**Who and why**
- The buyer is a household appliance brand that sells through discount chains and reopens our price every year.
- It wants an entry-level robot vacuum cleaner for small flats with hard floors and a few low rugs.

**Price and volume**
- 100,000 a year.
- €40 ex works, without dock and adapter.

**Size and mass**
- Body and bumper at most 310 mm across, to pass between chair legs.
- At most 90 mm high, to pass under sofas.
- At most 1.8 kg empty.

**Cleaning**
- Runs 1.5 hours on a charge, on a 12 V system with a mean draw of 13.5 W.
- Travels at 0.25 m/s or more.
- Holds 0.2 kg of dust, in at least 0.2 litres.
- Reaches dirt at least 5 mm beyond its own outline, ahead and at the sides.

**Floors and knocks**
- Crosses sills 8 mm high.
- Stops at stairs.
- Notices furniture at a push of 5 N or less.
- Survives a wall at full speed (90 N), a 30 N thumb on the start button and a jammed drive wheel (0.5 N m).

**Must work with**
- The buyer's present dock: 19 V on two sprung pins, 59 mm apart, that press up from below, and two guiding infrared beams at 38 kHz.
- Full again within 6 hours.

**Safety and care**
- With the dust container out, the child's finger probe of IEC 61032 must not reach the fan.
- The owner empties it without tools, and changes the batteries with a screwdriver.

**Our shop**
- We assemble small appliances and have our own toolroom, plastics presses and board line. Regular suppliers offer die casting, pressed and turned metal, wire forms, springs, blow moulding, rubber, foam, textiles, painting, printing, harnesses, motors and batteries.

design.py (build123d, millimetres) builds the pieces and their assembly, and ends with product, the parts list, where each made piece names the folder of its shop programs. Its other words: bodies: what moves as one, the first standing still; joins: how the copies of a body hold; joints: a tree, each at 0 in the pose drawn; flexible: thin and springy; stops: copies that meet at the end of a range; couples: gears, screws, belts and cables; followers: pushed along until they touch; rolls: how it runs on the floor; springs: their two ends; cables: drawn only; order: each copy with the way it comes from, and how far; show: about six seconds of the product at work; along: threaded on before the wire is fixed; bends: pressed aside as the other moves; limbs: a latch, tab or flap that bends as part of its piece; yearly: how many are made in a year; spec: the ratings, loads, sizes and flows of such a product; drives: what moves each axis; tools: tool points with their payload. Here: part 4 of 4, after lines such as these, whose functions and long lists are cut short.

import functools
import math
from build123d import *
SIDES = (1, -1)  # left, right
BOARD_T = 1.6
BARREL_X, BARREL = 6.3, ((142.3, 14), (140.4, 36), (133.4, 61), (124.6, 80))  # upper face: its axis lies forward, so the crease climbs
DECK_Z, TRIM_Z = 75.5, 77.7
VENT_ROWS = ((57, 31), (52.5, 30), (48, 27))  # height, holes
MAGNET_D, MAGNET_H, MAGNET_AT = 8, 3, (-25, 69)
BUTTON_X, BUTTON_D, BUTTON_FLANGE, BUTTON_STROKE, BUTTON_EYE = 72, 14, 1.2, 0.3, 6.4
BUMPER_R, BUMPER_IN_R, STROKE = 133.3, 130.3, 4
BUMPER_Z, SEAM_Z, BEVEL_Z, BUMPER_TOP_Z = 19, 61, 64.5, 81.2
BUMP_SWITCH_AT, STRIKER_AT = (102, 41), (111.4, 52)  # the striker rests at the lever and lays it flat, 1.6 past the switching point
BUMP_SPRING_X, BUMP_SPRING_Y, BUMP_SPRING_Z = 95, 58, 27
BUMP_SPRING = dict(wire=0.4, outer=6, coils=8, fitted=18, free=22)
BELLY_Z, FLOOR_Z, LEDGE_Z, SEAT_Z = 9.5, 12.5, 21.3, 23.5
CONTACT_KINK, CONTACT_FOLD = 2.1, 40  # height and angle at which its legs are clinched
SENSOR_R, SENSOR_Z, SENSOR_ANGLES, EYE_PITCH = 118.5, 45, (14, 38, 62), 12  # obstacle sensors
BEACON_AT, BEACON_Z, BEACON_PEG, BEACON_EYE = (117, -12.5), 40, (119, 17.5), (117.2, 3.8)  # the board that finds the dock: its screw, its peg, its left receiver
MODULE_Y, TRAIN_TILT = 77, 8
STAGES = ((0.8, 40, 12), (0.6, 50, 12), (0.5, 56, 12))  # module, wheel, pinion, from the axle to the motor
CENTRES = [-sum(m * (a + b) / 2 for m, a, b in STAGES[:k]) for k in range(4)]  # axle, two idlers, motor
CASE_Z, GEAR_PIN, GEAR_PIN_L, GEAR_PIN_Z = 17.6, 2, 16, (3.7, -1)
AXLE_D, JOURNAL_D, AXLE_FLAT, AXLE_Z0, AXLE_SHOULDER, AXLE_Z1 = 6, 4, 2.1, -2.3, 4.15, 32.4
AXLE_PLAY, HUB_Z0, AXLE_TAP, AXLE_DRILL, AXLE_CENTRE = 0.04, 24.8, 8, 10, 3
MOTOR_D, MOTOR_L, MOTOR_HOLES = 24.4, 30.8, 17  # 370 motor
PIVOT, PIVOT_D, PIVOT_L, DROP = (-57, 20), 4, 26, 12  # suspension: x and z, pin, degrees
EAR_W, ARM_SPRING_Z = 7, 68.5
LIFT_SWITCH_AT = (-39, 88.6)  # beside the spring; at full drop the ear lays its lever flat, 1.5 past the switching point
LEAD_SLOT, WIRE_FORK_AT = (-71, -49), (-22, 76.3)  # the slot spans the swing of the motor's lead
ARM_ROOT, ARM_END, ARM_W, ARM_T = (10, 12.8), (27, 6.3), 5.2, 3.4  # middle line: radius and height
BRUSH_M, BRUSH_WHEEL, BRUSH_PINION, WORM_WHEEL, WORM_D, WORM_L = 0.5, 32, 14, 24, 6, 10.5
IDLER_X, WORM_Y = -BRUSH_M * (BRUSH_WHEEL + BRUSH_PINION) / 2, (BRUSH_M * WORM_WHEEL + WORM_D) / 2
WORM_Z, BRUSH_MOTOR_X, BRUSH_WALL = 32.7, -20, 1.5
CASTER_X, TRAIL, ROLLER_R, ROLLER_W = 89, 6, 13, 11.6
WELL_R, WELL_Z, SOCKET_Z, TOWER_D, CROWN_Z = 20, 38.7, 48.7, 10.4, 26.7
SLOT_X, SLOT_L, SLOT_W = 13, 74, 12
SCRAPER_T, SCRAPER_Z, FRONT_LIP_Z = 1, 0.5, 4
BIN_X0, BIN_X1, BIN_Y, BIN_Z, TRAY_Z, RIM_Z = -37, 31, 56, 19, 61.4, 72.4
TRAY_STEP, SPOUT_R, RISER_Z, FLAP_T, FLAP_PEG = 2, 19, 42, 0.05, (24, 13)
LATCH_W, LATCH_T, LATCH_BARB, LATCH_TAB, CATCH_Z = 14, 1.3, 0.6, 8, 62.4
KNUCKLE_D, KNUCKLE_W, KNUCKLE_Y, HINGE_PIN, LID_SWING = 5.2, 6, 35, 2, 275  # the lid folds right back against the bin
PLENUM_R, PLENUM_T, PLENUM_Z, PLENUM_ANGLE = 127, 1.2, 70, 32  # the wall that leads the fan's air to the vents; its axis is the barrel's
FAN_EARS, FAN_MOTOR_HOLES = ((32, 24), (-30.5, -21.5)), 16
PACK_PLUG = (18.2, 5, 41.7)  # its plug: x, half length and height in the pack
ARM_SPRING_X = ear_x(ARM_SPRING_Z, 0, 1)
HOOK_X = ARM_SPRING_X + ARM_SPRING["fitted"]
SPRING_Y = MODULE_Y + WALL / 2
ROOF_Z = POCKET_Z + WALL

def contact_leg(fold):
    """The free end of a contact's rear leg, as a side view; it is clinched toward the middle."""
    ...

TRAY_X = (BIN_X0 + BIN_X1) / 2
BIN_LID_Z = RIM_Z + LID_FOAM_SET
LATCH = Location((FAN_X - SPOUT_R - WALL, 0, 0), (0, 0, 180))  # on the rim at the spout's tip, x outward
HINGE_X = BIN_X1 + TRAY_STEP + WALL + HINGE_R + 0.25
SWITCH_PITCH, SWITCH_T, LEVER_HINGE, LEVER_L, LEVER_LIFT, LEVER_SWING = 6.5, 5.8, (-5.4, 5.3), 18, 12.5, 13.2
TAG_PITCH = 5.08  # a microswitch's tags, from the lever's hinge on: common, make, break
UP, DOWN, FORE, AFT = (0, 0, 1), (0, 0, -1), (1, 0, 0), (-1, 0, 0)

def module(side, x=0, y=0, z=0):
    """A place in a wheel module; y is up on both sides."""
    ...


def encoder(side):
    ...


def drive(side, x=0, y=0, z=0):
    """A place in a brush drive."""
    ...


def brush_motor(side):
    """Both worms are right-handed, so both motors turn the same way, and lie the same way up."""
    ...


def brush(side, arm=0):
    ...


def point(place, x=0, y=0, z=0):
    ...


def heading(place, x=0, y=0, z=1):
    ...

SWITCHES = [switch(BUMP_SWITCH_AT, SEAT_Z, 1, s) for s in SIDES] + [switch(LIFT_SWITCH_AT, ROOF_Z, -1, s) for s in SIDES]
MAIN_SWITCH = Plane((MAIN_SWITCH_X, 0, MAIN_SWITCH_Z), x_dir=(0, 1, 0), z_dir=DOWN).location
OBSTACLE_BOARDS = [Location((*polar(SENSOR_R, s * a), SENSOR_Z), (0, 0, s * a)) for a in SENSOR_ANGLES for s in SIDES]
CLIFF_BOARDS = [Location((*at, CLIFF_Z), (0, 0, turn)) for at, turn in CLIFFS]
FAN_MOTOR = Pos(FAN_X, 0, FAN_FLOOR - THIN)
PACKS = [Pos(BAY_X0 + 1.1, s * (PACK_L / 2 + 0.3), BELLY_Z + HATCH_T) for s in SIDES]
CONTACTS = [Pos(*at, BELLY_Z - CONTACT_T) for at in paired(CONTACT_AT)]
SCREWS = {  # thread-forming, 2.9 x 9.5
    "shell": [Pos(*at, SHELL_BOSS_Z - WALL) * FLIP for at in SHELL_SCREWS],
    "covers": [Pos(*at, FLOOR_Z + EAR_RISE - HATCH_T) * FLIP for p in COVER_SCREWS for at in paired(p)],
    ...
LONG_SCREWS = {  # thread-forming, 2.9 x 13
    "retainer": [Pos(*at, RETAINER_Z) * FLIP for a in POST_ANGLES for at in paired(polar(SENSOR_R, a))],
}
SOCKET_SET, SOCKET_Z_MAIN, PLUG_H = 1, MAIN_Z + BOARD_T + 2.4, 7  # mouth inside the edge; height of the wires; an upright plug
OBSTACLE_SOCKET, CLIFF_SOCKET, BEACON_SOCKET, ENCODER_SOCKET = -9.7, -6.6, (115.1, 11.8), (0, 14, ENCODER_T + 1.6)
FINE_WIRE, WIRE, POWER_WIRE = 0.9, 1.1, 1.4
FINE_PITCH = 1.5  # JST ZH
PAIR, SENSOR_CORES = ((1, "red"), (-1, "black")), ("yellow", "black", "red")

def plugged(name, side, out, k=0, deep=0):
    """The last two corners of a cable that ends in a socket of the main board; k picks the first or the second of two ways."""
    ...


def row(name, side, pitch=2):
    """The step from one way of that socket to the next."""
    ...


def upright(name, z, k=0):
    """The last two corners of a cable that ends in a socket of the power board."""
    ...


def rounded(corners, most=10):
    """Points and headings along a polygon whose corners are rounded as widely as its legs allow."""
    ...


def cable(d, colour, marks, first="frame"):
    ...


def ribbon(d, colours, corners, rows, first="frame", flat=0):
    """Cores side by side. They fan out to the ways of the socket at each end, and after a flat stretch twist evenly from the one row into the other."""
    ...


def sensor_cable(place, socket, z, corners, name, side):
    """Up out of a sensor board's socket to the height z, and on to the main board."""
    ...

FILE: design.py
def side_cables(hand, side):
    n = SIDES.index(side)

    def way(*corners):
        return [(x, side * y, z) for x, y, z in corners]

    def climbing(name, out, z, k=0):
        """Up past the main board's edge, and into the socket."""
        corners = plugged(name, side, out, k)
        return [(*corners[0][:2], z), *corners]

    u, v = WIRE_FORK_AT
    loop = [point(encoder(side), *ENCODER_SOCKET), point(encoder(side), 0, 30, ENCODER_SOCKET[2]), *way((-60, 64, 69), (-42, 66, 62), (u - 8, v, 61.2), (u + 8, v, 61.2), (-3, 72, 62), (12, 72.5, 63), (23, 77.5, SOCKET_Z_MAIN))]
    leads = ribbon(FINE_WIRE, ("orange", "red", "yellow", "black", "blue"), [*loop, *plugged("wheel", side, 5)],
                   (Vector(heading(encoder(side), -1.5, 0, 0)), row("wheel", side)), f"{hand} arm")
    inner, middle, outer = OBSTACLE_BOARDS[n::2]
    leads += sensor_cable(inner, OBSTACLE_SOCKET, SOCKET_Z_MAIN, plugged("inner", side, 4)[1:], "inner", side)
    leads += sensor_cable(middle, OBSTACLE_SOCKET, 54.5, climbing("middle", 6.5, 59), "middle", side)
    leads += sensor_cable(outer, OBSTACLE_SOCKET, 57, plugged("outer", side, 10), "outer", side)
    leads += sensor_cable(CLIFF_BOARDS[n + 1], CLIFF_SOCKET, 41.5, [*way((38, 106, 42.5 + 4 * n), (38, 106, SOCKET_Z_MAIN)), *plugged("cliff", side, 14)], "cliff", side)
    x, y, z = point(PACKS[n], PACK_PLUG[0], side * PACK_PLUG[1], PACK_PLUG[2])
    slack = [(x, y, z), *way((x, 51, z), (x + 8.8, 51, z), (x + 8.8, 9, z), (73, 9, z), (78, 14.5, 57))]  # a loop in the bay lets the pack come out to be unplugged
    leads += ribbon(POWER_WIRE, ("black", "white", "white", "red"), [*slack, *upright(f"{hand} pack", 57)], (Vector(0, 0, 1.5 * side), Vector(0, 2.5)), flat=66)
    for k, colour in PAIR:
        pin = TAG_PITCH * (1 + k) / 2  # common and make tags: a lift switch has its hinge outward, a bump switch inward
        (x, y), z = LIFT_SWITCH_AT, ROOF_Z + SWITCH_T / 2
        end = plugged("lift", side, 8, k * side * FINE_PITCH / 2)
        leads.append(cable(FINE_WIRE, "white", rounded([*way((x + 5, y + pin, z), (x + 9, y + pin, z)), (-14, end[0][1], z - 1.4), (8, end[0][1], z - 1.4), *end])))
        (x, y), z = BUMP_SWITCH_AT, SEAT_Z + SWITCH_T / 2
        y -= TAG_PITCH
        leads.append(cable(FINE_WIRE, "white", rounded([*way((x - 4.6, y + pin, z + 0.6), (x - 4.6, y + pin, 40), (106.5, 43 + k, 50)), *climbing("bump", 5.5, 58, -k * side * FINE_PITCH / 2)])))
        x, y, z = point(brush_motor(side), 6.6 * k, 0, -27.8)
        leads.append(cable(WIRE, colour, rounded([(x, y, z + 1), (x, y, 49), (55, side * 74 - k, 52), (76, side * 78 - k, 52), *climbing("brush", 7.5, 54, k)])))
    return leads

def power_cables():
    u, w = contact_leg(CONTACT_FOLD)[4]
    x, y, top = point(CONTACTS[0], u, 0, w)
    leads = [cable(WIRE, "red", rounded([(x, y, top), (x, y, 26), (84, 39, 33), (84, 39, 55), *upright("dock", 55, 1)])),
             cable(WIRE, "black", rounded([(x, -y, top), (x, -y, 36), (102, -14, 38), (102, 14, 38), (89, 28, 37), (81.5, 38, 37), (81.5, 38, 55), *upright("dock", 55, -1)]))]
    leads += sensor_cable(CLIFF_BOARDS[0], CLIFF_SOCKET, SOCKET_Z_MAIN, plugged("cliff", 0, 9)[1:], "cliff", 0)
    corners = [(*BEACON_SOCKET, BEACON_Z + BOARD_T + PLUG_H - 2), (*BEACON_SOCKET, 55), *plugged("beacon", 0, 6)]
    leads += ribbon(FINE_WIRE, ("yellow", "black", "red", "green"), corners, (Vector(0, 1.5), row("beacon", 0)))
    end = plugged("power", 0, 9, deep=4)
    leads += ribbon(POWER_WIRE, ("red", "black", "white", "yellow"), [*upright("output", 54.6)[::-1], (*end[0][:2], 55.2), *end], (Vector(0, 2.5), row("power", 0, 2.5)))
    for k, colour in PAIR:
        x, y, z = point(FAN_MOTOR, k, 17, -19.5)
        end = plugged("fan", 1, 8, k)
        leads.append(cable(WIRE, colour, rounded([(x, y, z), (x, 32 - k, z), (-40.8, 32, 33 + k), (-40.8, 60, 38 + k), (27, 59.5, 54 + k), (42, 70, 56 + k), (64, 83, 56 + k),
                                                  (*end[0][:2], 56 + k), *end], 7)))
        x, y, z = point(MAIN_SWITCH, 2.5 * (1 + k), 0, -16.5)
        leads.append(cable(POWER_WIRE, "red", rounded([(x, y, z), (x, y, 40 + k), (-40.8, -22, 40 + k), (-40.8, -60, 40 + k), (27, -59.5, 44 + k), (40, -60, 46 + k), (52, -68.5, 47 + k),
                                                       (71, -60, 48 + k), (73, -40, 55.5 + k), *upright("switch", 55.5 + k, 1.25 * k)], 8)))
    return leads


CABLES = [*side_cables("left", 1), *side_cables("right", -1), *power_cables()]


# ---------------------------------------------------------------- the product
WHITE, BLACK, GEAR = "#f1f0ee plastic", "#1d1e20 plastic", "#ece8dc plastic"
WHEEL_RATIO = math.prod(a / b for _, a, b in STAGES)  # 64.8
BRUSH_RATIO = WORM_WHEEL * BRUSH_WHEEL / BRUSH_PINION  # 54.9
LID_LIFT, BIN_LIFT, LATCH_SWING = 330, 165, 5  # the top lid and the bin are taken right away
HANDS = ((1, "left", 1), (2, "right", -1))  # number of the copy, name, side


def made(material, finish, *names, **more):
    return {name: {"folder": name.lower().replace(" ", "_"), "material": material, "finish": finish, **more} for name in names}


def unit(name, fixed, moving, **more):
    """A bought unit's fixed and moving part, each as (piece, material, finish, grams)."""
    return {piece: {"bought": name, "material": material, "finish": finish, "grams": grams, **(more if piece == fixed[0] else {})} for piece, material, finish, grams in (fixed, moving)}


def tapped(pitch, depth):
    return [{"male": False, "d": 2.5, "pitch": 0.45, "from": [0, s * pitch / 2, 0], "to": [0, s * pitch / 2, -depth]} for s in SIDES]


def numbered(name, first, count):
    return [f"{name}-{first + k}" for k in range(count)]


def screws(group):
    table, name = (SCREWS, "Screw") if group in SCREWS else (LONG_SCREWS, "Long screw")
    keys = list(table)
    return numbered(name, 1 + sum(len(table[k]) for k in keys[:keys.index(group)]), len(table[group]))


def put(copies, way=None, travel=30, **more):
    return {"put": [copies] if isinstance(copies, str) else copies, **({"from": list(way), "travel": travel} if way else {}), **more}


def hinge(name, on, moves, at, axis, **more):
    return {"name": name, "type": "hinge", "on": on, "moves": moves, "at": list(at), "axis": list(axis), **more}


def slide(name, on, at, axis, travel, **more):
    return {"name": name, "type": "slide", "on": on, "moves": name, "at": list(at), "axis": list(axis), "range": [0, travel], **more}


bodies = {
    "frame": ["Chassis-1"],
    "bumper": ["Bumper frame-1", "Bumper cover-1", "Window-1", "Buffer strip-1"],
    "caster": ["Caster fork-1", "Roller pin-1"],
    "roller": ["Caster roller-1"],
    "fan": ["Fan motor shaft-1", "Impeller-1"],
    "lid": ["Top lid-1", "Lid magnet-3", "Lid magnet-4"],
    "bin": ["Bin-1", "Inlet flap-1", "Filter gasket-1", "Filter frame-1", "Filter mesh-1", "Filter foam-1", "Filter-1", "Hinge pin-1", "Hinge pin-2"],
    "bin lid": ["Bin lid-1", "Lid gasket-1"],
    "button": ["Button-1", "Start switch plunger-1"],  # the button only rests on the plunger
    "rocker": ["Main switch rocker-1"],
}
joints = [
    slide("bumper", "frame", (SENSOR_R, 0, BUMPER_Z + 1), AFT, STROKE),  # it also yaws by 1.4 degrees in its slots, so that a hit on one side trips one switch
    hinge("caster swivel", "frame", "caster", (CASTER_X, 0, WELL_Z - 6), UP),
    hinge("caster roller", "caster", "roller", (CASTER_X - TRAIL, 0, ROLLER_R), (0, 1, 0)),
    hinge("fan", "frame", "fan", point(FAN_MOTOR), UP),
    slide("lid", "frame", (*MAGNET_AT, DECK_Z), UP, LID_LIFT, loose=True),  # two pairs of magnets hold it, and the bin under it, with some 20 N
    slide("bin", "frame", (TRAY_X, 0, BIN_Z), UP, BIN_LIFT, loose=True, after={"lid": LID_LIFT}),
    hinge("bin lid", "bin", "bin lid", (HINGE_X, 0, RIM_Z), (0, 1, 0), range=[0, LID_SWING], after={"lid": LID_LIFT, "bin": BIN_LIFT, "latch": LATCH_SWING}, holds_by=["Bin lid-1", "Bin-1"]),
    slide("button", "frame", (BUTTON_X, 0, DECK_Z - 3), DOWN, BUTTON_STROKE),
    hinge("main switch", "frame", "rocker", point(MAIN_SWITCH, z=0.75), heading(MAIN_SWITCH, 0, 1, 0), range=[0, 22]),
]
joins = [
    ["Accent ring-1", "Top shell-1", "glue"], ["Top panel-1", "Top shell-1", "glue"],
    *([f"Lid magnet-{k}", "Top shell-1" if k < 3 else "Top lid-1", "glue"] for k in (1, 2, 3, 4)),
    ["Bumper cover-1", "Bumper frame-1", "weld"], ["Window-1", "Bumper frame-1", "glue"], ["Buffer strip-1", "Bumper frame-1", "glue"],
    ["Caster stem-1", "Chassis-1", "snap"], ["Roller pin-1", "Caster fork-1", "press"],
    ["Scraper-1", "Nozzle-1", "glue"], ["Front lip-1", "Nozzle-1", "glue"], ["Inlet gasket-1", "Nozzle-1", "glue"], ["Fan gasket-1", "Fan cover-1", "glue"], ["Impeller-1", "Fan motor shaft-1", "press"],
    ["Inlet flap-1", "Bin-1", "glue"], ["Filter mesh-1", "Filter frame-1", "glue"], ["Filter gasket-1", "Filter frame-1", "glue"],
    ["Filter gasket-1", "Bin-1", "rests"], ["Filter foam-1", "Filter frame-1", "rests"], ["Filter-1", "Filter foam-1", "rests"],
    ["Lid gasket-1", "Bin lid-1", "glue"], *([name, "Bin-1", "press"] for name in numbered("Hinge pin", 1, 2)),
    ["Battery pad-1", "Chassis-1", "glue"], ["Main switch-1", "Chassis-1", "snap"], ["Start switch-1", "Main board-1", "solder"],
    *([name, "Chassis-1", "stake"] for name in numbered("Charging contact", 1, 2)), *([f"{name} switch-{k}", "Chassis-1", "glue"] for name in ("Bump", "Lift") for k in (1, 2)),
    *([name, "Fan motor-1", "glue"] for name in numbered("Motor screw", 5, 2)),  # thread locker
]
couples, stops, springs, followers, drives, modules = [], [], [], [], [], []
stops += [{"joint": "bumper", "at": at, "between": ["Bumper frame-1", "Bumper retainer-1"]} for at in (0, STROKE)]
drives.append({"joint": "fan", "by": ["Fan motor-1", "Fan motor shaft-1"], "rated": 0.004, "peak": 0.012, "speed": 14000 * 6, "brake": False})

for n, hand, side in HANDS:
    Hand, arm, out, inward = hand.title(), f"{hand} arm", (0, side, 0), (0, -side, 0)
    case, plate, cover, brush_case, brush_lid = (f"{Hand} {name}-1" for name in ("gear case", "motor plate", "wheel cover", "brush case", "brush lid"))
    pins, tufts = numbered("Gear pin", 2 * n - 1, 2), numbered("Bristle tuft", 3 * n - 2, 3)
    case_screws, motor_screws = numbered("Case screw", 3 * n - 2, 3), numbered("Motor screw", 2 * n - 1, 2)
    bodies.update({
        arm: [case, plate, f"Wheel motor-{n}", f"Encoder board-{n}", f"Small bush-{n}", f"Large bush-{n}", *pins, *case_screws, *motor_screws],
        f"{hand} wheel": [f"{name}-{n}" for name in ("Axle", "Output gear", "E-clip", "Wheel hub", "Tyre", "Wheel screw")],
        f"{hand} second idler": [f"Second idler-{n}"],
        f"{hand} first idler": [f"First idler-{n}"],
        f"{hand} wheel rotor": [f"Wheel motor shaft-{n}", f"Motor pinion-{n}", f"Encoder magnet-{n}"],
        f"{hand} brush": [f"Brush shaft-{n}", f"Brush gear-{n}", f"Felt washer-{n}", f"Brush hub-{n}", *tufts],
        f"{hand} worm wheel": [f"Worm wheel-{n}"],
        f"{hand} brush rotor": [f"Brush motor shaft-{n}", f"Worm-{n}"],
        f"{hand} bump lever": [f"Bump switch lever-{n}"],
        f"{hand} lift lever": [f"Lift switch lever-{n}"],
    })
    train = [f"{hand} {name}" for name in ("wheel", "second idler", "first idler", "wheel rotor")]
    gears = [f"{name}-{n}" for name in ("Output gear", "Second idler", "First idler", "Motor pinion")]
    joints.append(hinge(f"{hand} suspension", "frame", arm, (PIVOT[0], side * (MODULE_Y + 10), PIVOT[1]), (0, 1, 0), range=[0, DROP], lifted=True))
    joints += [hinge(name, arm, name, point(module(side, x, 0, z)), (0, 1, 0)) for name, x, z in zip(train, CENTRES, (CASE_Z + 3, 12, 6, 0))]
    joints += [hinge(f"{hand} {name}", "frame", f"{hand} {name}", point(drive(side, x, 0, z)), UP) for name, x, z in (("brush", 0, LEDGE_Z), ("worm wheel", IDLER_X, WORM_Z))]
    joints.append(hinge(f"{hand} brush rotor", "frame", f"{hand} brush rotor", point(brush_motor(side)), heading(brush_motor(side))))
    for name, k, striker in (("bump", n, "Bumper frame-1"), ("lift", n + 2, plate)):
        joints.append(hinge(f"{hand} {name} lever", "frame", f"{hand} {name} lever", point(SWITCHES[k - 1], *LEVER_HINGE, SWITCH_T / 2), heading(SWITCHES[k - 1], z=-1), range=[0, LEVER_SWING]))
        followers.append({"joint": f"{hand} {name} lever", "between": [f"{name.title()} switch lever-{n}", striker], "toward": -1})
    couples += [{"follows": train[k + 1], "drive": train[k], "ratio": -a / b, "between": [gears[k + 1], gears[k]]} for k, (_, a, b) in enumerate(STAGES)]
    couples += [{"follows": f"{hand} worm wheel", "drive": f"{hand} brush", "ratio": -BRUSH_WHEEL / BRUSH_PINION, "between": [f"Worm wheel-{n}", f"Brush gear-{n}"]},
                {"follows": f"{hand} brush rotor", "drive": f"{hand} worm wheel", "ratio": side * WORM_WHEEL, "between": [f"Worm-{n}", f"Worm wheel-{n}"]}]
    stops += [{"joint": f"{hand} suspension", "at": 0, "between": [case, "Chassis-1"]}, {"joint": f"{hand} suspension", "at": DROP, "between": [plate, "Chassis-1"]}]
    # the suspension spring's hooks go through the ear and round the chassis's hook; it is drawn only between the two
    springs += [{"copy": f"Suspension spring-{n}", "from": [arm, [ARM_SPRING_X, side * SPRING_Y, ARM_SPRING_Z]], "to": ["frame", [HOOK_X, side * SPRING_Y, ARM_SPRING_Z]]},
                {"copy": f"Bumper spring-{n}", "from": ["frame", [BUMP_SPRING_X, side * BUMP_SPRING_Y, BUMP_SPRING_Z]],
                 "to": ["bumper", [BUMP_SPRING_X + BUMP_SPRING["fitted"], side * BUMP_SPRING_Y, BUMP_SPRING_Z]]}]
    # motor torque x ratio x efficiency: 2.5 and 11 mN m x 64.8 x 0.73 at the wheels, 0.9 and 3 mN m x 54.9 x 0.45 at the brushes; the peaks are those of the current limits
    drives += [{"joint": f"{hand} wheel", "by": [f"Wheel motor-{n}", f"Wheel motor shaft-{n}"], "rated": 0.118, "peak": 0.5, "speed": round(5600 * 6 / WHEEL_RATIO), "brake": False},
               {"joint": f"{hand} brush", "by": [f"Brush motor-{n}", f"Brush motor shaft-{n}"], "rated": 0.022, "peak": 0.07, "speed": round(7500 * 6 / BRUSH_RATIO), "brake": False}]
    joins += [[f"Large bush-{n}", case, "press"], [f"Small bush-{n}", plate, "press"], *([pin, case, "press"] for pin in pins), [f"Pivot pin-{n}", cover, "press"],
              [f"Motor pinion-{n}", f"Wheel motor shaft-{n}", "press"], [f"Encoder magnet-{n}", f"Wheel motor shaft-{n}", "glue"], [f"Encoder board-{n}", f"Wheel motor-{n}", "solder"],
              [f"Tyre-{n}", f"Wheel hub-{n}", "overmould"], [f"Gear pin-{n + 4}", brush_case, "press"],
              [f"Small bush-{n + 2}", brush_case, "press"], [f"Top bush-{n}", brush_lid, "press"], [f"Worm-{n}", f"Brush motor shaft-{n}", "press"],
              [f"Brush gear-{n}", f"Brush shaft-{n}", "press"], [f"Brush hub-{n}", f"Brush shaft-{n}", "snap"], *([f"Brush hub-{n}", tuft, "overmould"] for tuft in tufts)]
    joins += [[f"Wheel screw-{n}", f"Axle-{n}", "glue"], *([name, f"Wheel motor-{n}", "glue"] for name in motor_screws)]  # thread locker
    modules += [
        {"group": f"{hand} motor", "steps": [
            put(plate), put(f"Small bush-{n}", inward, 10), put([f"Wheel motor-{n}", f"Wheel motor shaft-{n}"], inward, 15), put(motor_screws, out, 10),
            put(f"Motor pinion-{n}", out, 10), put(f"Encoder board-{n}", inward, 10), put(f"Encoder magnet-{n}", inward, 10)]},
        {"group": f"{hand} wheel", "steps": [put(f"Wheel hub-{n}"), put(f"Tyre-{n}", out, 20)]},  # the tyre is moulded on in place
        {"group": f"{hand} module", "steps": [
            put(case), put(f"Large bush-{n}", inward), put(pins, inward), put(f"Axle-{n}", inward, 40), *(put(gear, inward) for gear in gears[:3]),
            put(f"@{hand} motor", inward, 20), put(case_screws, inward, 15), put(f"E-clip-{n}", heading(module(side), -1, 0, 0), 8),
            put(f"@{hand} wheel", out, 20), put(f"Wheel screw-{n}", out, 12), put(cover, DOWN, 20), put(f"Pivot pin-{n}", out)]},
        {"group": f"{hand} worm motor", "steps": [put([f"Brush motor-{n}", f"Brush motor shaft-{n}"]), put(f"Worm-{n}", heading(brush_motor(side)), 12)]},
        {"group": f"{hand} brush lid", "steps": [put(brush_lid), put(f"Top bush-{n}", DOWN, 10)]},
        {"group": f"{hand} brush drive", "steps": [
            put(brush_case), put(f"Small bush-{n + 2}", DOWN, 10), put(f"Gear pin-{n + 4}", UP, 20), put(f"Felt washer-{n}", DOWN, 10), put(f"Brush shaft-{n}", DOWN, 35),
            put(f"Brush gear-{n}", UP, 20), put(f"Worm wheel-{n}", UP, 20), put(f"@{hand} worm motor", UP, 20), put(f"@{hand} brush lid", UP, 20),
            put(numbered("Case screw", 2 * n + 5, 2), UP, 15)]},
        # the hub is moulded over its tufts
        {"group": f"{hand} brush", "steps": [put(f"Brush hub-{n}"), *(put(tuft, heading(brush(side, k), ARM_END[0] - ARM_ROOT[0], 0, ARM_END[1] - ARM_ROOT[1]), 12) for k, tuft in enumerate(tufts))]},
    ]

order = [
    *modules,
    {"group": "caster", "steps": [put("Caster fork-1"), put("Caster stem-1", DOWN, 35), put("Caster roller-1", DOWN, 20), put("Roller pin-1", (0, 1, 0), 20), put("Caster washer-1", UP, 25)]},
    {"group": "nozzle", "steps": [put("Nozzle-1"), put(["Scraper-1", "Front lip-1"], DOWN, 15), put("Inlet gasket-1", UP, 10)]},
    {"group": "fan", "steps": [put("Fan casing-1"), put(["Fan motor-1", "Fan motor shaft-1"], DOWN, 20), put(numbered("Motor screw", 5, 2), UP, 20),
                               put("Impeller-1", UP, 20), put("Fan cover-1", UP, 10), put("Fan gasket-1", UP, 10)]},
    {"group": "main board", "steps": [put("Main board-1"), put(["Start switch-1", "Start switch plunger-1"], UP, 10)]},
    {"group": "top", "steps": [put("Top shell-1"), put(numbered("Lid magnet", 1, 2), UP, 12), put("Accent ring-1", UP, 10), put("Button-1", UP, 15), put("Top panel-1", UP, 10)]},
    {"group": "bumper", "steps": [put("Bumper frame-1"), put("Window-1", FORE, 40), put("Buffer strip-1", FORE, 40), put("Bumper cover-1", UP, 10), put(numbered("Bumper spring", 1, 2), AFT, 15)]},
    {"group": "filter", "steps": [put("Filter frame-1"), put("Filter gasket-1", DOWN, 15), put("Filter mesh-1", DOWN, 10), put("Filter foam-1", UP, 15), put("Filter-1", UP, 15)]},
    {"group": "bin lid", "steps": [put("Bin lid-1"), put("Lid gasket-1", DOWN, 15)]},
    {"group": "bin", "steps": [put("Bin-1"), put("Inlet flap-1", UP, 40), put("@filter", UP, 20), put("@bin lid", UP, 15),
                               put("Hinge pin-1", (0, 1, 0), 15), put("Hinge pin-2", (0, -1, 0), 15)]},
    {"group": "lid", "steps": [put("Top lid-1"), put(numbered("Lid magnet", 3, 2), DOWN, 10)]},
    put("Chassis-1"),
    put(numbered("Charging contact", 1, 2), DOWN, 12), put(["Main switch-1", "Main switch rocker-1"], DOWN, 30),
    put("@caster", DOWN, 50),
    put("@nozzle", DOWN, 15), put(screws("nozzle"), DOWN, 12),
    put(numbered("Cliff dome", 1, 6), UP, 55), put(numbered("Cliff board", 1, 3), UP, 45), put(screws("cliff"), UP, 50), put("Beacon board-1", UP, 35), put(screws("beacon"), UP, 40),
    put("@left module", DOWN, 65), put("@right module", DOWN, 65), put(screws("covers"), DOWN, 15),
    put([f"{name} switch{part}-{k}" for name in ("Bump", "Lift") for part in ("", " lever") for k in (1, 2)], UP, 50), put(numbered("Suspension spring", 1, 2), UP, 10),
    put("@left brush drive", UP, 55), put("@right brush drive", UP, 55), put(screws("drives"), UP, 50),
    put(numbered("Fan mount", 1, 2), UP, 20), put("@fan", UP, 55), put(numbered("Fan mount", 3, 2), UP, 10), put(numbered("Fan washer", 1, 2), UP, 10), put(screws("fan"), UP, 20),
    put("Power board-1", UP, 30), put(screws("power"), UP, 40),
    put(numbered("Obstacle board", 1, 6), UP, 30), put(screws("obstacle"), UP, 35),
    put("@main board", UP, 15), put(screws("main"), UP, 20),
    put("Battery pad-1", DOWN, 50), put(numbered("Battery pack", 1, 2), DOWN, 50), put("Battery hatch-1", DOWN, 15), put(screws("hatch"), DOWN, 15),
    put("@top", UP, 60), put(screws("shell"), DOWN, 60),
    put("@bumper", FORE, 140), put("Bumper retainer-1", DOWN, 15), put(screws("retainer"), DOWN, 20),
    put("@left brush", DOWN, 15), put("@right brush", DOWN, 15),
    put("@bin", UP, 65), put("@lid", UP, 10),
]


def cleaning(k, **moves):
    return {"left brush": -540 * k, "right brush": 540 * k, "fan": 2900 * k, **moves}


product = {
    "name": "Robot vacuum cleaner",
    "yearly": 100000,
    "pieces": {
        **made("ABS", BLACK, "Chassis", "Bumper retainer", "Battery hatch", "Nozzle", "Left wheel cover", "Right wheel cover", "Left gear case", "Right gear case",
               "Left motor plate", "Right motor plate", "Left brush case", "Right brush case", "Left brush lid", "Right brush lid", "Fan casing", "Fan cover", "Wheel hub"),
        **made("ABS", WHITE, "Top shell", "Top panel", "Top lid", "Bumper frame", "Bumper cover"),
        **made("ABS", "#9fd3dc plastic", "Accent ring", "Filter frame"),
        **made("ABS", "clear", "Bin", "Bin lid"),  # the clear grade, MABS
        **made("PC", "#060607 plastic", "Window"),
        **made("PC", "clear", "Button", "Cliff dome"),
        **made("acetal (POM)", GEAR, "Motor pinion", "Second idler", "Worm wheel"),
        **made("PA6", GEAR, "First idler", "Output gear", "Brush gear"),
        **made("acetal (POM)", BLACK, "Caster fork", "Caster roller"),
        **made("PA6-GF30", BLACK, "Impeller"),
        **made("TPE", "#252624 rubber", "Tyre"),
        **made("TPE", "#e8960f plastic", "Brush hub"),  # 45 Shore D
        **made("rubber EPDM", "#4b4a48 rubber", "Buffer strip", "Scraper", "Front lip", "Fan mount"),
        **made("foam", "black foam", "Inlet gasket", "Fan gasket", "Lid gasket", "Filter gasket", "Filter foam", "Battery pad"),
        **made("fabric", "white fabric", "Filter mesh"),
        **made("felt", "grey felt", "Felt washer"),
        **made("PET", "clear", "Inlet flap", flexible=True),
        **made("brass C260", "nickel", "Charging contact", set=True),
        **made("brass C360", "brass", "Worm"),
        **made("free-cutting steel 11SMnPb30", "steel", "Axle", threads=[{"male": False, "d": 2.5, "pitch": 0.45, "from": [0, 0, AXLE_Z1], "to": [0, 0, AXLE_Z1 - AXLE_TAP]}]),
        **made("cold-heading steel C10C", "zinc steel", "Caster stem", "Brush shaft"),
        **made("spring steel", "steel", "Bumper spring", "Suspension spring"),
        **made("FR4", "green", "Main board", "Power board", "Obstacle board", "Cliff board", "Beacon board", "Encoder board"),
        **unit("brushed DC motor 370, 12 V, 5600 rpm, 2.5 mN m, 1 A at stall, knurled shaft, with rear shaft", ("Wheel motor", "steel", "zinc steel", 50), ("Wheel motor shaft", "steel", "steel", 1.1), threads=tapped(MOTOR_HOLES, 3.5)),
        **unit("small brushed DC motor 130, 12 V, 7500 rpm, 0.9 mN m, knurled shaft", ("Brush motor", "steel", "zinc steel", 17), ("Brush motor shaft", "steel", "steel", 0.8)),
        **unit("brushless fan motor 28 x 22 with built-in driver, 12 V 8 W, 14000 rpm, knurled shaft", ("Fan motor", "steel", "zinc steel", 46), ("Fan motor shaft", "steel", "steel", 1.6), threads=tapped(FAN_MOTOR_HOLES, 4)),
        **unit("microswitch 12.8 x 6.5 x 5.8 with long lever of 18, changeover, 3 A, 0.3 N", ("Lift switch", "pbt", "black plastic", 0.5), ("Lift switch lever", "stainless steel 301", "stainless steel", 0.15)),
        **unit("microswitch 12.8 x 6.5 x 5.8 with long lever of 18, changeover, 3 A, 0.5 N", ("Bump switch", "pbt", "black plastic", 0.5), ("Bump switch lever", "stainless steel 301", "stainless steel", 0.15)),
        **unit("rectangular rocker switch 15 x 10.5, cut-out 13.5 x 8.5, 1-pole, 3 A", ("Main switch", "pa66", "black plastic", 1.4), ("Main switch rocker", "pa66", "red plastic", 0.5)),
        **unit("tact switch 6 x 6 x 5, surface mount, 1.6 N", ("Start switch", "pa66", "black plastic", 0.2), ("Start switch plunger", "pa66", "black plastic", 0.05)),
        "Battery pack": {"bought": "NiMH battery pack, 5 AA cells, 6 V 1800 mAh, with resettable fuse, thermistor on two leads of its own and keyed plug", "material": "steel", "finish": "#2f7d4f plastic", "grams": 142},
        "Filter": {"bought": "pleated filter cartridge 56 x 66 x 7, class F7, in a card frame", "material": "paper", "finish": "white paper", "grams": 4},
        "Bristle tuft": {"bought": "tuft of nylon bristles 0.15, 50 long", "material": "PA6", "finish": "#3b382b plastic", "grams": 0.25, "flexible": True},
        "Encoder magnet": {"bought": "bonded ferrite ring magnet 13 x 2 x 2.5, 8 poles", "material": "ferrite", "finish": "dark grey", "grams": 1.2},
        "Roller pin": {"bought": "steel pin 3 x 16, knurled at one end", "material": "steel", "finish": "zinc steel", "grams": 0.9},
        "Hinge pin": {"bought": "steel pin 2 x 12, knurled at one end", "material": "steel", "finish": "zinc steel", "grams": 0.3},
        "Fan washer": {"bought": "large or penny washer ISO7093 M3, 9 x 0.8, zinc steel", "material": "mild steel", "finish": "zinc steel", "grams": 0.35},
        "Top bush": {"bought": "sintered bronze bush 3 x 6 x 4", "material": "sintered bronze SINT-A50, oil-soaked", "finish": "bronze", "grams": 0.55},
        "Small bush": {"bought": "sintered bronze bush 4 x 8 x 4", "material": "sintered bronze SINT-A50, oil-soaked", "finish": "bronze", "grams": 1},
        "Large bush": {"bought": "sintered bronze bush 6 x 10 x 6", "material": "sintered bronze SINT-A50, oil-soaked", "finish": "bronze", "grams": 2},
        **{name: {"bought": standard} for name, standard in {
            "Screw": "TAPPING 2.9x9.5", "Long screw": "TAPPING 2.9x13", "Case screw": "TAPPING 2.2x9.5", "Motor screw": "ISO7045 M2.5x5", "Wheel screw": "ISO7045 M2.5x8",
            "Gear pin": "ISO2338 2x16", "Pivot pin": "ISO2338 4x26", "E-clip": "DIN6799 3.2", "Caster washer": "NYLON M5", "Lid magnet": "MAGNET 8x3"}.items()},
    },
    "bodies": bodies,
    "joins": joins,
    "joints": joints,
    "stops": stops,
    "couples": couples,
    "followers": followers,
    "springs": springs,
    "bends": [["Bristle tuft-2", "Tyre-1"], ["Bristle tuft-6", "Tyre-2"]],
    "limbs": [{"name": "flap", "of": "Inlet flap-1", "box": [[0, -40, RISER_Z - 1], [FLAP_PEG[0] - 2, 40, RISER_Z + 1]], "at": [FLAP_PEG[0] - 2, 0, RISER_Z + FLAP_T], "axis": [0, 1, 0], "range": [0, 45]},
              {"name": "latch", "of": "Bin lid-1", "box": [point(LATCH, LATCH_TAB + 1, LATCH_W, CATCH_Z - 3), point(LATCH, -1.5, -LATCH_W, BIN_LID_Z - 0.1)],
               "at": point(LATCH, LATCH_T / 2, 0, BIN_LID_Z), "axis": [0, 1, 0], "range": [0, LATCH_SWING]}],
    "rolls": {"along": [1, 0, 0], "wheels": [["left wheel", "Tyre-1"], ["right wheel", "Tyre-2"], ["caster roller", "Caster roller-1"]]},
    "drives": drives,
    "tools": [{"on": "Bin-1", "at": [TRAY_X, 0, BIN_Z + 20], "payload_kg": 0.2}],
    "cables": CABLES,
    "order": order,
    "show": [
        {"move": {"button": BUTTON_STROKE}, "seconds": 0.3},
        {"move": cleaning(0.3, button=0, flap=45), "seconds": 0.4},
        {"move": cleaning(2.5, roll=380), "seconds": 2.4, "steady": True},
        {"move": cleaning(2.8, roll=384, bumper=STROKE), "seconds": 0.3},
        {"move": cleaning(3.4, roll=370, bumper=0, **{"caster swivel": 180}), "seconds": 0.7},
        {"move": cleaning(4.6, roll=220), "seconds": 1.3, "steady": True},
        {"move": cleaning(5.4, roll=280, **{"caster swivel": 360}), "seconds": 0.9},
    ],
    "spec": {
        "size": [None, 274, 81], "grams": 1500,
        "volts": 12, "watts": 13.5, "run_hours": 1.5,
        "loads": [{"joint": "left wheel", "newton_metres": 0.5}, {"joint": "left brush", "newton_metres": 0.07},  # jammed
                  {"joint": "bumper", "newtons": 90}, {"joint": "button", "newtons": 30}],  # into a wall at full speed; a firm thumb
        "flows": [{"of": "air", "in": [SLOT_X, 0, FRONT_LIP_Z + 2], "out": [BARREL_X - PLENUM_R - 4, 0, VENT_ROWS[2][0]], "open": {"flap": 45}, "bore": 6}],
    },
}
